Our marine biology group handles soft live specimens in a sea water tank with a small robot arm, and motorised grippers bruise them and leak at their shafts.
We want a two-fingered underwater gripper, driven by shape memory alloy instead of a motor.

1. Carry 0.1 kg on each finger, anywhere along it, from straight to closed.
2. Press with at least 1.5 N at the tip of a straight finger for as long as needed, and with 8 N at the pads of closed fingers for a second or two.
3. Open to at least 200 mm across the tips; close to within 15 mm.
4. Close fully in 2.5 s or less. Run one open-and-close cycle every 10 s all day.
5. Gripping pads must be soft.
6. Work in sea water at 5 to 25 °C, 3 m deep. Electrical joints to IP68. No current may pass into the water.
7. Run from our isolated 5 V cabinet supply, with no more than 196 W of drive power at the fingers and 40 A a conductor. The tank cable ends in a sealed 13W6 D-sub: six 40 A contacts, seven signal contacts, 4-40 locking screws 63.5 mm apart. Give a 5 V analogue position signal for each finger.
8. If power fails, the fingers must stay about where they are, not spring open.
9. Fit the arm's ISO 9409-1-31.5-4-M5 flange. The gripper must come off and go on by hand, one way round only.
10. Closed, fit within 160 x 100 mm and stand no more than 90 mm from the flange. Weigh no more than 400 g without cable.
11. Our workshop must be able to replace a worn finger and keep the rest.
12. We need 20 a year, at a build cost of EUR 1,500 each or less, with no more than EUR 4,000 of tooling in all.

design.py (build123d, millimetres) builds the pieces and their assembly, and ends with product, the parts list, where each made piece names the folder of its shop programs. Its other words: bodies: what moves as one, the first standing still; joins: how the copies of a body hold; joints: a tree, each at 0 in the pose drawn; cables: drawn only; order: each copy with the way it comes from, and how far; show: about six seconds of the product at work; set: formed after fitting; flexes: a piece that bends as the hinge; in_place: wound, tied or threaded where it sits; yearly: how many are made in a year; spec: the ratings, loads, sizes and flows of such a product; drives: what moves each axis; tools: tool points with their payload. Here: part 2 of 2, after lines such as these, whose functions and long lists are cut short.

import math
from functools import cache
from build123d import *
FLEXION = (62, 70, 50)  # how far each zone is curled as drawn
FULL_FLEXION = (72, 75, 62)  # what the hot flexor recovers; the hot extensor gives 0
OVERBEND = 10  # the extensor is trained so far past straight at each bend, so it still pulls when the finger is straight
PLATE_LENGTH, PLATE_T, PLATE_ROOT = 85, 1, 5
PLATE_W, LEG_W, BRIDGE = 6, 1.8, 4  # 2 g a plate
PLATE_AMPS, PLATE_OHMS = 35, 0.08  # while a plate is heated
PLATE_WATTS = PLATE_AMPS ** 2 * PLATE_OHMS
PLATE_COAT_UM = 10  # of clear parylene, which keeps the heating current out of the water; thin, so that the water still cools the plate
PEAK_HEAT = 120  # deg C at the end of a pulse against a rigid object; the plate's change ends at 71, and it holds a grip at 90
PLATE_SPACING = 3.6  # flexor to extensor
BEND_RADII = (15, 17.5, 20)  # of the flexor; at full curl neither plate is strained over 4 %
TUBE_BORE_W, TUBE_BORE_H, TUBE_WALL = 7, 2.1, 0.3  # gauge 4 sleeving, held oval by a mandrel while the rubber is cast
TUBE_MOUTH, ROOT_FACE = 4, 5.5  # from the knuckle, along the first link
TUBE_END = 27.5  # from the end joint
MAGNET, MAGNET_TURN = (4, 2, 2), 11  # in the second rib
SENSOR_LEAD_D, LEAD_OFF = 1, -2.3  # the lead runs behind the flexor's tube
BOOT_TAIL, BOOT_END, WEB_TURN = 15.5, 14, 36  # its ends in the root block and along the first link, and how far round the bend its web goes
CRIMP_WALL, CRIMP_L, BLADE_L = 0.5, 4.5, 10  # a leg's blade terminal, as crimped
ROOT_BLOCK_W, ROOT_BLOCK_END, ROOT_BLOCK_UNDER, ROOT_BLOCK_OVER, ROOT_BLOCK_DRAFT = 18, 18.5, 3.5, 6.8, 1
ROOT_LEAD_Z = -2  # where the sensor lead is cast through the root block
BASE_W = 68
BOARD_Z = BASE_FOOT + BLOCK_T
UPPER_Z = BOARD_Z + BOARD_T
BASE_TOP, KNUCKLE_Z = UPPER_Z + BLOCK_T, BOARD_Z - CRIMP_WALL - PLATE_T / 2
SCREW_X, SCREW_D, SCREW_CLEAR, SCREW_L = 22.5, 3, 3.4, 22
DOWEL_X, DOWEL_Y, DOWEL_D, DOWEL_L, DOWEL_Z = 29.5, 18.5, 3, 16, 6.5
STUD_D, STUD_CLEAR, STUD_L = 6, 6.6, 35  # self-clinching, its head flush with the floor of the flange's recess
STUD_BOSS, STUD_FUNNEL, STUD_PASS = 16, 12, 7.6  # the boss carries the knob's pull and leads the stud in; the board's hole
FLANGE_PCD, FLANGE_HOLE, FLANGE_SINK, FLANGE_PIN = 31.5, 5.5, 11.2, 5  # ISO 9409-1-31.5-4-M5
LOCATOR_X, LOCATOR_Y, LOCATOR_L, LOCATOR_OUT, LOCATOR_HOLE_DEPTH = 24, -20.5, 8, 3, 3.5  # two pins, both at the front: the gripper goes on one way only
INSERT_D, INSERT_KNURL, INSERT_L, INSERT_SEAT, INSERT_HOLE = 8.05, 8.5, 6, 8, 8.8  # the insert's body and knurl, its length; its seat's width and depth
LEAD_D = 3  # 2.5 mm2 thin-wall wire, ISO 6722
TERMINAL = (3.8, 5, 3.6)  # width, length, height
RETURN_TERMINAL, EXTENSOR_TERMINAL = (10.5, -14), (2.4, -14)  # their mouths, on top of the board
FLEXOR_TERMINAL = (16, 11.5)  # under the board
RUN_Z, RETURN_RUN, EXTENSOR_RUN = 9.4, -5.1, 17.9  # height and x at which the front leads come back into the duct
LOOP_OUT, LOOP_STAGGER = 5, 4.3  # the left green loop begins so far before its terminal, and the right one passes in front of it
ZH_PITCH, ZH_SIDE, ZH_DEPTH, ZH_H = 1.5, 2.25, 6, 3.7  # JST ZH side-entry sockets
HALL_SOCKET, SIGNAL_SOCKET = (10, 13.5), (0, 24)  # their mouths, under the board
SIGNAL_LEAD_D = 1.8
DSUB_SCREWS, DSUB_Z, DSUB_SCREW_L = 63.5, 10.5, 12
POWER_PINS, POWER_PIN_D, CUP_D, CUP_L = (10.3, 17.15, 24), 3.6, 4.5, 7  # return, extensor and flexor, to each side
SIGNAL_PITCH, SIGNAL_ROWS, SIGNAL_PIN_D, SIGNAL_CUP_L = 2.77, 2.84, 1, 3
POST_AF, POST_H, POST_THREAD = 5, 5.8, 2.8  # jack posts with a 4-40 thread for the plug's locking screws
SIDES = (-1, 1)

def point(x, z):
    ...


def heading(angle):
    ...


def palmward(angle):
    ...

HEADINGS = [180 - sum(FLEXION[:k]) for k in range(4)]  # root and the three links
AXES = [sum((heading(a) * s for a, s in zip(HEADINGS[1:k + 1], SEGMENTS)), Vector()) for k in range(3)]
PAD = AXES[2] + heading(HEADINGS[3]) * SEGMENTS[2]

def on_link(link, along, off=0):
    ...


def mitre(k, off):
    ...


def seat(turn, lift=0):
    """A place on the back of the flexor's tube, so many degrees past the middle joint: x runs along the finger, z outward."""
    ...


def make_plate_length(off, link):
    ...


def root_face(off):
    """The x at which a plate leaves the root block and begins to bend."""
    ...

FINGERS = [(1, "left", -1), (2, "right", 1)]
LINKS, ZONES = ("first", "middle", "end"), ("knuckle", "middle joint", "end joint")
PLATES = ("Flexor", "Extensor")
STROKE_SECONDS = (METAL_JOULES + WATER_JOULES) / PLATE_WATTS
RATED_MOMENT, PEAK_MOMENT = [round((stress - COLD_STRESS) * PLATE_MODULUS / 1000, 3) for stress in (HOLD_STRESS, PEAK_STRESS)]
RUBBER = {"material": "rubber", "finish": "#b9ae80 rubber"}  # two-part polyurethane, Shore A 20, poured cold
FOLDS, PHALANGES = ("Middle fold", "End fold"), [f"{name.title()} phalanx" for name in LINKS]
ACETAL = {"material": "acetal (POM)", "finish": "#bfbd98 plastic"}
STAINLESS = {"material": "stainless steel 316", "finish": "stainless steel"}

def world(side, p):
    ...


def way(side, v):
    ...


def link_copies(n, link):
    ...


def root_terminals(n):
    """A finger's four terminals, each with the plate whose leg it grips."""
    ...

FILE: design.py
def finger_joins(n):
    joins = [[phalanx, f"{p} tube {name}", "overmould"] for phalanx, name in zip(PHALANGES, LINKS) for p in PLATES]
    joins += [[fold, part, "overmould"] for k, fold in enumerate(FOLDS) for link in (k, k + 1) for part in (PHALANGES[link], *(f"{p} tube {LINKS[link]}" for p in PLATES))]
    joins += [["First phalanx", "Root boot", "overmould"], *(["Root block", part, "overmould"] for part in ("Root boot", "Flexor root", "Extensor root"))]
    joins += [["Hall sensor", "Flexor tube first", "glue"], ["Bar magnet", "Flexor tube middle", "glue"]]
    # Each terminal is crimped on its tinned leg and filled with tin-silver solder before the plate is coated; its bare blade is soldered to the board.
    return [*([f"{a}-{n}", f"{b}-{n}", how] for a, b, how in joins),
            *(join for terminal, root in root_terminals(n) for join in ([terminal, root, "crimp"], [f"Root block-{n}", terminal, "overmould"], ["Terminal board-1", terminal, "solder"]))]


def finger_steps(n, side):
    """Sensor and magnet on the tubes, folds, boot, phalanges; then the cold, pliable plates, crimped and coated, go in bridge first, and their roots are cast in."""
    pour = lambda piece, opens=(0, 1, 0): {"put": [f"{piece}-{n}"], "from": list(opens), "travel": 30}
    crimped = lambda p: [{"put": [f"{p} {name}-{n}" for name in ("root", *LINKS)]},
                         {"put": [terminal for terminal, root in root_terminals(n) if root.startswith(p)], "from": [-side, 0, 0], "travel": 10}]
    # The finished finger is worked in brine with its blades dry: each plate must show 10 megohm to the bath at 50 V.
    return [
        *({"put": [f"{p} tube {name}-{n}" for name in LINKS], "from": [0, 1, 0], "travel": 20} for p in PLATES),
        {"put": [f"Hall sensor-{n}"], "from": way(side, heading(HEADINGS[1] + 70)), "travel": 10},
        {"put": [f"Bar magnet-{n}"], "from": way(side, seat(MAGNET_TURN).z_dir), "travel": 10},
        *map(pour, FOLDS),
        {"put": [f"Root boot-{n}"], "from": way(side, -heading(HEADINGS[1])), "travel": 15},
        *map(pour, PHALANGES),
        *({"group": f"{p.lower()} {n}", "steps": crimped(p)} for p in PLATES),
        *({"put": [f"@{p.lower()} {n}"], "along": f"{p} tube first-{n}"} for p in PLATES),
        pour("Root block", (0, 0, -1))]


def curl(fraction):
    return {f"{hand} {zone}": round(fraction * FULL_FLEXION[k] - FLEXION[k], 1) for _, hand, _ in FINGERS for k, zone in enumerate(ZONES)}


AHEAD, BACK = Vector(0, -1, 0), Vector(0, 1, 0)


def base_cable(d, finish, points):
    return {"d": d, "finish": finish, "through": [["base", list(p), list(direction)] for p, direction in points]}


def jog(start, end):
    """Two equal arcs between points at which a lead runs toward the rear."""
    chord = (end - start).normalized()
    return [(start, BACK), ((start + end) / 2, chord * 2 * chord.Y - BACK), (end, BACK)]


def loop(start, end):
    """A slanted half circle round the board's front edge."""
    radius, down = (end - start).length / 2, (end - start).normalized()
    return [((start + end) / 2 - down * radius * math.cos(a) + AHEAD * radius * math.sin(a), down * math.sin(a) + AHEAD * math.cos(a)) for a in (k * math.pi / 4 for k in range(5))]


def cup_mouth(side, k):
    return Vector(side * POWER_PINS[k], BASE_W / 2 - CUP_L, DSUB_Z)


def return_lead(side):
    """Out to the front, across to the other side, and back past the stud's boss."""
    mouth = Vector(side * RETURN_TERMINAL[0], RETURN_TERMINAL[1], UPPER_Z + TERMINAL[2] / 2)
    start, cup = mouth + AHEAD * (LOOP_OUT + LOOP_STAGGER * (side > 0)), cup_mouth(-side, 0)
    end = Vector(side * RETURN_RUN, start.Y, RUN_Z)
    return base_cable(LEAD_D, GREEN, [(mouth, AHEAD), *loop(start, end), *jog(end, Vector(cup.X, -STUD_BOSS / 3, RUN_Z))[1:], *jog(Vector(cup.X, cup.Y - CUP_L, RUN_Z), cup)])


def extensor_lead(side):
    mouth, cup = Vector(side * EXTENSOR_TERMINAL[0], EXTENSOR_TERMINAL[1], UPPER_Z + TERMINAL[2] / 2), cup_mouth(side, 1)
    return base_cable(LEAD_D, RED, [*loop(mouth, Vector(side * EXTENSOR_RUN, mouth.Y, RUN_Z)), *jog(Vector(cup.X, cup.Y - CUP_L, RUN_Z), cup)])


def flexor_lead(side):
    return base_cable(LEAD_D, RED, jog(Vector(side * FLEXOR_TERMINAL[0], FLEXOR_TERMINAL[1], BOARD_Z - TERMINAL[2] / 2), cup_mouth(side, 2)))


def sensor_lead(hand, side):
    """Out of the root face, round the knuckle between the flexor's legs, where its length stays the same, through the root block and on to its plug."""
    middle = HEADINGS[0] - FLEXION[0] / 2
    bend = mitre(0, BEND_RADII[0]) - palmward(middle) * BEND_RADII[0]
    plug, turn = Vector(side * HALL_SOCKET[0], HALL_SOCKET[1] - ZH_PITCH, BOARD_Z - ZH_H / 2), STUD_BOSS / 2
    return {"d": SENSOR_LEAD_D, "finish": "black rubber", "through": [
        [f"{hand} first", world(side, on_link(0, ROOT_FACE, LEAD_OFF)), way(side, -heading(HEADINGS[1]))],
        ["base", world(side, bend - palmward(middle) * PLATE_T / 2), way(side, -heading(middle))],
        *(["base", world(side, point(x, ROOT_LEAD_Z)), [-side, 0, 0]] for x in (root_face(0), ROOT_BLOCK_END)),
        ["base", [plug.X + side * turn, 0, KNUCKLE_Z + ROOT_LEAD_Z], [-side, 0, 0]],
        ["base", [plug.X, turn, plug.Z], list(BACK)],
        ["base", list(plug), list(BACK)]]}


GREEN, RED = "#3aa878 rubber", "#d84a45 rubber"
product = {
    "name": "NiTi shape memory underwater gripper",
    "yearly": 20,
    "pieces": {
        "Lower block": {"folder": "lower_block", **ACETAL},
        "Upper block": {"folder": "upper_block", **ACETAL},
        "Terminal board": {"folder": "terminal_board", "material": "FR4", "finish": "black plastic"},
        "Packing": {"folder": "packing", "material": "foam", "finish": "#3d382c rubber"},  # closed-cell EPDM, drawn at its free thickness
        "Adapter plate": {"folder": "adapter_plate", "material": "aluminium 6061-T6", "finish": "aluminium"},
        "Knob": {"folder": "knob", "material": "PA6", "finish": "black plastic"},
        "Lead guard": {"folder": "lead_guard", "material": "PETG", "finish": "#8f8a5a plastic", "set": True},
        **{piece: {"folder": piece.lower().replace(" ", "_"), **RUBBER} for piece in (*PHALANGES, *FOLDS)},
        "Root boot": {"folder": "root_boot", "material": "rubber", "finish": "black rubber"},  # polyurethane, Shore A 50, to which the skin and the epoxy bond
        "Root block": {"folder": "root_block", "material": "bakelite", "finish": "black plastic"},  # filled casting epoxy, good to 150 C
        # A plate is one piece, spark-cut from Ni50.1 Ti49.9 sheet, held in its die 8 minutes at 600 C and quenched, its edges polished round and its root ends tinned.
        # With its terminals on and their blades masked, it is bent to half its stroke, silane-primed and coated cold with parylene AF-4 (350 C).
        # The coat runs unbroken over bridge, legs and crimps, and ends deep in the root block; there it is plasma-etched, so that the epoxy bonds to it.
        **{f"{p} {name}": {"bought": f"NiTi shape memory actuator plate 85 x 6 x 1, trained {shape}, {PLATE_AMPS * PLATE_OHMS:.1f} V {PLATE_AMPS} A, insulated all over with {PLATE_COAT_UM} um parylene AF-4",
                           "material": "nickel titanium", "finish": "#55585c steel", "grams": round(make_plate_length(off, link).volume * 0.00645, 2)}
           for p, shape, off in zip(PLATES, ("curled", f"past straight, stroke {max(FULL_FLEXION) + OVERBEND} deg a bend"), (0, PLATE_SPACING)) for link, name in enumerate(("root", *LINKS))},
        **{f"{p} tube {name}": {"bought": f"polyurethane-coated glass braid sleeving, coated inside and out, gauge 4, 155 C, for the {p.lower()}", "material": "rubber", "finish": "black rubber"} for p in PLATES for name in LINKS},
        "Hall sensor": {"bought": "linear Hall sensor 5 V, 5 mV/G, TO-92S, with three-core PTFE lead", "finish": "black plastic", "grams": 0.1},
        "Bar magnet": {"bought": "NdFeB bar magnet 4 x 2 x 2, grade N42H, magnetised along its length", "finish": "nickel", "grams": 0.12},
        "Root terminal": {"bought": f"tinned copper blade crimp terminal 2.5 mm2, blade {LEG_W + 2 * CRIMP_WALL} x {BLADE_L}", "material": "copper", "finish": "tin", "grams": 0.3},
        "Lead terminal": {"bought": "tinned copper solder barrel terminal 2.5 mm2, 40 A", "material": "copper", "finish": "tin", "grams": 0.35},
        "Hall socket": {"bought": "JST ZH board connector S3B-ZR-SM4A-TF with plug ZHR-3", "finish": "white plastic", "grams": 0.25},
        "Signal socket": {"bought": "JST ZH board connector S4B-ZR-SM4A-TF with plug ZHR-4", "finish": "white plastic", "grams": 0.3},
        "Power connector": {"bought": "D-sub 13W6 plug connector, IP68, 6 x 40 A and 7 signal contacts, solder cups", "finish": "nickel", "grams": 22},
        "Potting": {"bought": "re-enterable polyurethane potting resin", "material": "rubber", "finish": "clear"},
        "Clamp screw": {"bought": f"ISO7380 M{SCREW_D}x{SCREW_L}", **STAINLESS},
        "Screw washer": {"bought": f"ISO7089 M{SCREW_D}", **STAINLESS},
        "Jack post": {"bought": f"D-sub jack post, M{SCREW_D} x {DSUB_SCREW_L} to 4-40, {POST_AF} across flats", **STAINLESS,
                      "threads": [{"male": True, "d": SCREW_D, "pitch": 0.5, "from": [0, 0, 0], "to": [0, 0, -DSUB_SCREW_L]}]},
        "Dowel": {"bought": f"ISO 8741 half-length grooved pin {DOWEL_D} x {DOWEL_L}", **STAINLESS},  # its grooves aren't drawn
        "Locating pin": {"bought": f"ISO2338 {DOWEL_D}x{LOCATOR_L}", **STAINLESS},
        "Stud": {"bought": f"STUD M{STUD_D}x{STUD_L}", **STAINLESS},
        "Knob washer": {"bought": f"ISO 7093 large washer M{STUD_D}", **STAINLESS},
        "Wave washer": {"bought": f"DIN137 M{STUD_D}", "material": "stainless spring steel 301", "finish": "stainless steel"},  # keeps the knob tight as the acetal settles or cools
        "Knob insert": {"bought": f"knurled heat-set insert M{STUD_D} x {INSERT_L}, {INSERT_KNURL} over its knurl, for a hole of {INSERT_SEAT}", **STAINLESS,  # its knurl isn't drawn
                        "threads": [{"male": False, "d": STUD_D, "pitch": 1, "from": [0, 0, 0], "to": [0, 0, INSERT_L]}]},
    },
    "bodies": {"base": ["Lower block-1"], **{f"{hand} {name}": link_copies(n, k) for n, hand, _ in FINGERS for k, name in enumerate(LINKS)}},
    "joins": [
        *(["Lower block-1", f"Dowel-{k}", "press"] for k in range(1, 5)),
        ["Lead guard-1", "Lower block-1", "stake"],
        *(["Terminal board-1", part, "solder"] for part in (*(f"Lead terminal-{k}" for k in range(1, 7)), "Hall socket-1", "Hall socket-2", "Signal socket-1")),
        ["Knob-1", "Knob insert-1", "press"],  # knurled, set with heat
        ["Adapter plate-1", "Stud-1", "press"],  # clinched
        *(["Adapter plate-1", f"Locating pin-{k}", "press"] for k in (1, 2)),
        *finger_joins(1), *finger_joins(2)],
    "joints": [{"name": f"{hand} {zone}", "type": "hinge", "on": f"{hand} {LINKS[k - 1]}" if k else "base", "moves": f"{hand} {LINKS[k]}",
                "at": world(side, AXES[k]), "axis": [0, -side, 0], "range": [-FLEXION[k], FULL_FLEXION[k] - FLEXION[k]],
                "flexes": f"{('Root boot', *FOLDS)[k]}-{n}"} for n, hand, side in FINGERS for k, zone in enumerate(ZONES)],
    # A finger has one drive, its pair of plates: free, its three zones move together, and on an object each bends until it bears. Each zone is listed
    "drives": [{"joint": f"{hand} {zone}", "by": [f"Flexor {('root', *LINKS)[k]}-{n}", f"Flexor {LINKS[k]}-{n}"],
                "rated": RATED_MOMENT, "peak": PEAK_MOMENT, "speed": int(FULL_FLEXION[k] / STROKE_SECONDS)} for n, hand, _ in FINGERS for k, zone in enumerate(ZONES)],
    "tools": [{"on": f"End phalanx-{n}", "at": world(side, PAD), "payload_kg": 0.1} for n, _, side in FINGERS],
    # Heating rail: 5 V, 70 A from an isolated supply in the dry control cabinet
    #   The stop button opens the rail's contactor; the plates then cool and the grip fades.
    #   Four high-side drivers in the cabinet (op-amp, MOSFET, Hall current sensor, 40 A fuse) give one plate each 2.8 V, 35 A.
    #   An interlock heats one plate of a finger at a time, so the two share a return, and an idle plate lies at 0 V.
    #   Each driver reads its plate's resistance, which falls through the change, and then drops to a holding current: in air too.
    #   A watchdog of its own opens the contactor on any current that no driver asks for (within 20 ms), and after 3 s of full current.
    #   Returns: contacts A3 and A4 of the 13W6 connector (40 A each), green loops at the front.
    #   Extensors: A2 and A5, red loops at the front, top face of the board. Flexors: A1 and A6, short red leads, underside of the board.
    # Sensor rail: 5 V, 20 mA from the cabinet, through four of the connector's signal contacts and the grey lead to the board.
    #   Each Hall sensor plugs into the board on a black three-core lead; its filtered signal goes back to that finger's PID input.
    "cables": [
        *(lead(side) for lead in (return_lead, extensor_lead, flexor_lead) for side in SIDES),
        *(sensor_lead(hand, side) for _, hand, side in FINGERS),
        base_cable(SIGNAL_LEAD_D, "grey rubber", jog(Vector(0, SIGNAL_SOCKET[1] + ZH_PITCH, BOARD_Z - ZH_H / 2), Vector(0, BASE_W / 2 - SIGNAL_CUP_L, DSUB_Z + SIGNAL_ROWS / 2)))],
    # The four long leads are laid in the open duct, and the board goes in over them with its fingers and its two short flexor leads.
    # Behind the block the connector takes the long leads and the signal lead; pushed home, its outer cups slide over the flexor leads.
    # Once the jack posts hold it, those two cups are soldered and the signal plug is pressed in through the board's access holes,
    # and the long leads are looped up into their terminals on top.
    "order": [
        {"put": ["Lower block-1"]},
        {"put": [f"Dowel-{k}" for k in range(1, 5)], "from": [0, 0, 1], "travel": 15},
        {"put": ["Lead guard-1"], "from": [0, -1, 0], "travel": 10},
        {"put": [f"Packing-{k}" for k in range(1, 5)], "from": [0, 0, 1], "travel": 15},
        *({"group": f"{hand} finger", "steps": finger_steps(n, side)} for n, hand, side in FINGERS),
        {"group": "board", "steps": [{"put": ["Terminal board-1"]},
                                     {"put": ["Hall socket-1", "Hall socket-2", "Signal socket-1"], "from": [0, 0, -1], "travel": 10},
                                     {"put": [f"Lead terminal-{k}" for k in range(1, 5)], "from": [0, 0, 1], "travel": 10},
                                     {"put": ["Lead terminal-5", "Lead terminal-6"], "from": [0, 0, -1], "travel": 10},
                                     *({"put": [f"@{hand} finger"], "from": [side, 0, 0], "travel": 25} for _, hand, side in FINGERS)]},
        {"put": ["@board"], "from": [0, 0, 1], "travel": 20},
        {"put": ["Power connector-1"], "from": [0, 1, 0], "travel": 15},
        {"put": ["Jack post-1", "Jack post-2"], "from": [0, 1, 0], "travel": 20},
        *({"put": [f"Packing-{k}", f"Packing-{k + 2}"], "path": [[0, 0, 7], [0, side * 30, 0]]} for k, side in zip((5, 6), SIDES)),
        {"put": ["Upper block-1"], "path": [[0, 0, 21], [0, -60, 0]]},
        {"put": [f"Screw washer-{k}" for k in range(1, 5)], "from": [0, 0, 1], "travel": 5},
        {"put": [f"Clamp screw-{k}" for k in range(1, 5)], "from": [0, 0, 1], "travel": 50},
        {"put": ["Potting-1"], "in_place": "poured"},
        {"group": "adapter", "steps": [{"put": ["Adapter plate-1"]}, {"put": ["Stud-1", "Locating pin-1", "Locating pin-2"], "from": [0, 0, -1], "travel": STUD_L + 4}]},
        {"put": ["@adapter"], "from": [0, 0, -1], "travel": 40},
        *({"put": [washer], "path": [[0, 0, 9], [0, -48, 0]]} for washer in ("Knob washer-1", "Wave washer-1")),
        {"group": "knob", "steps": [{"put": ["Knob-1"]}, {"put": ["Knob insert-1"], "from": [0, 0, -1], "travel": 10}]},
        {"put": ["@knob"], "path": [[0, 0, 9], [0, -55, 0]]}],
    "show": [{"move": curl(0.15), "seconds": 2}, {"move": curl(1), "seconds": 2}, {"move": curl(0.6), "seconds": 1}, {"move": dict.fromkeys(curl(1), 0), "seconds": 1}],
    "spec": {"grams": 330, "size": [138, None, 74], "volts": 5, "watts": round(2 * PLATE_WATTS), "ip": 68, "mates": [["Adapter plate-1", f"PCD {FLANGE_PCD}"]],
             "hot": {f"{p} {name}-{n}": PEAK_HEAT for p in PLATES for name in LINKS for n, _, _ in FINGERS},
             "flows": [{"of": "water", "bar": 0, "bore": TUBE_BORE_H / 2, "in": world(side, on_link(0, BOOT_END, off)), "out": world(side, on_link(2, TUBE_END - 1, off))}
                       for side in SIDES for off in (0, PLATE_SPACING)]},
}
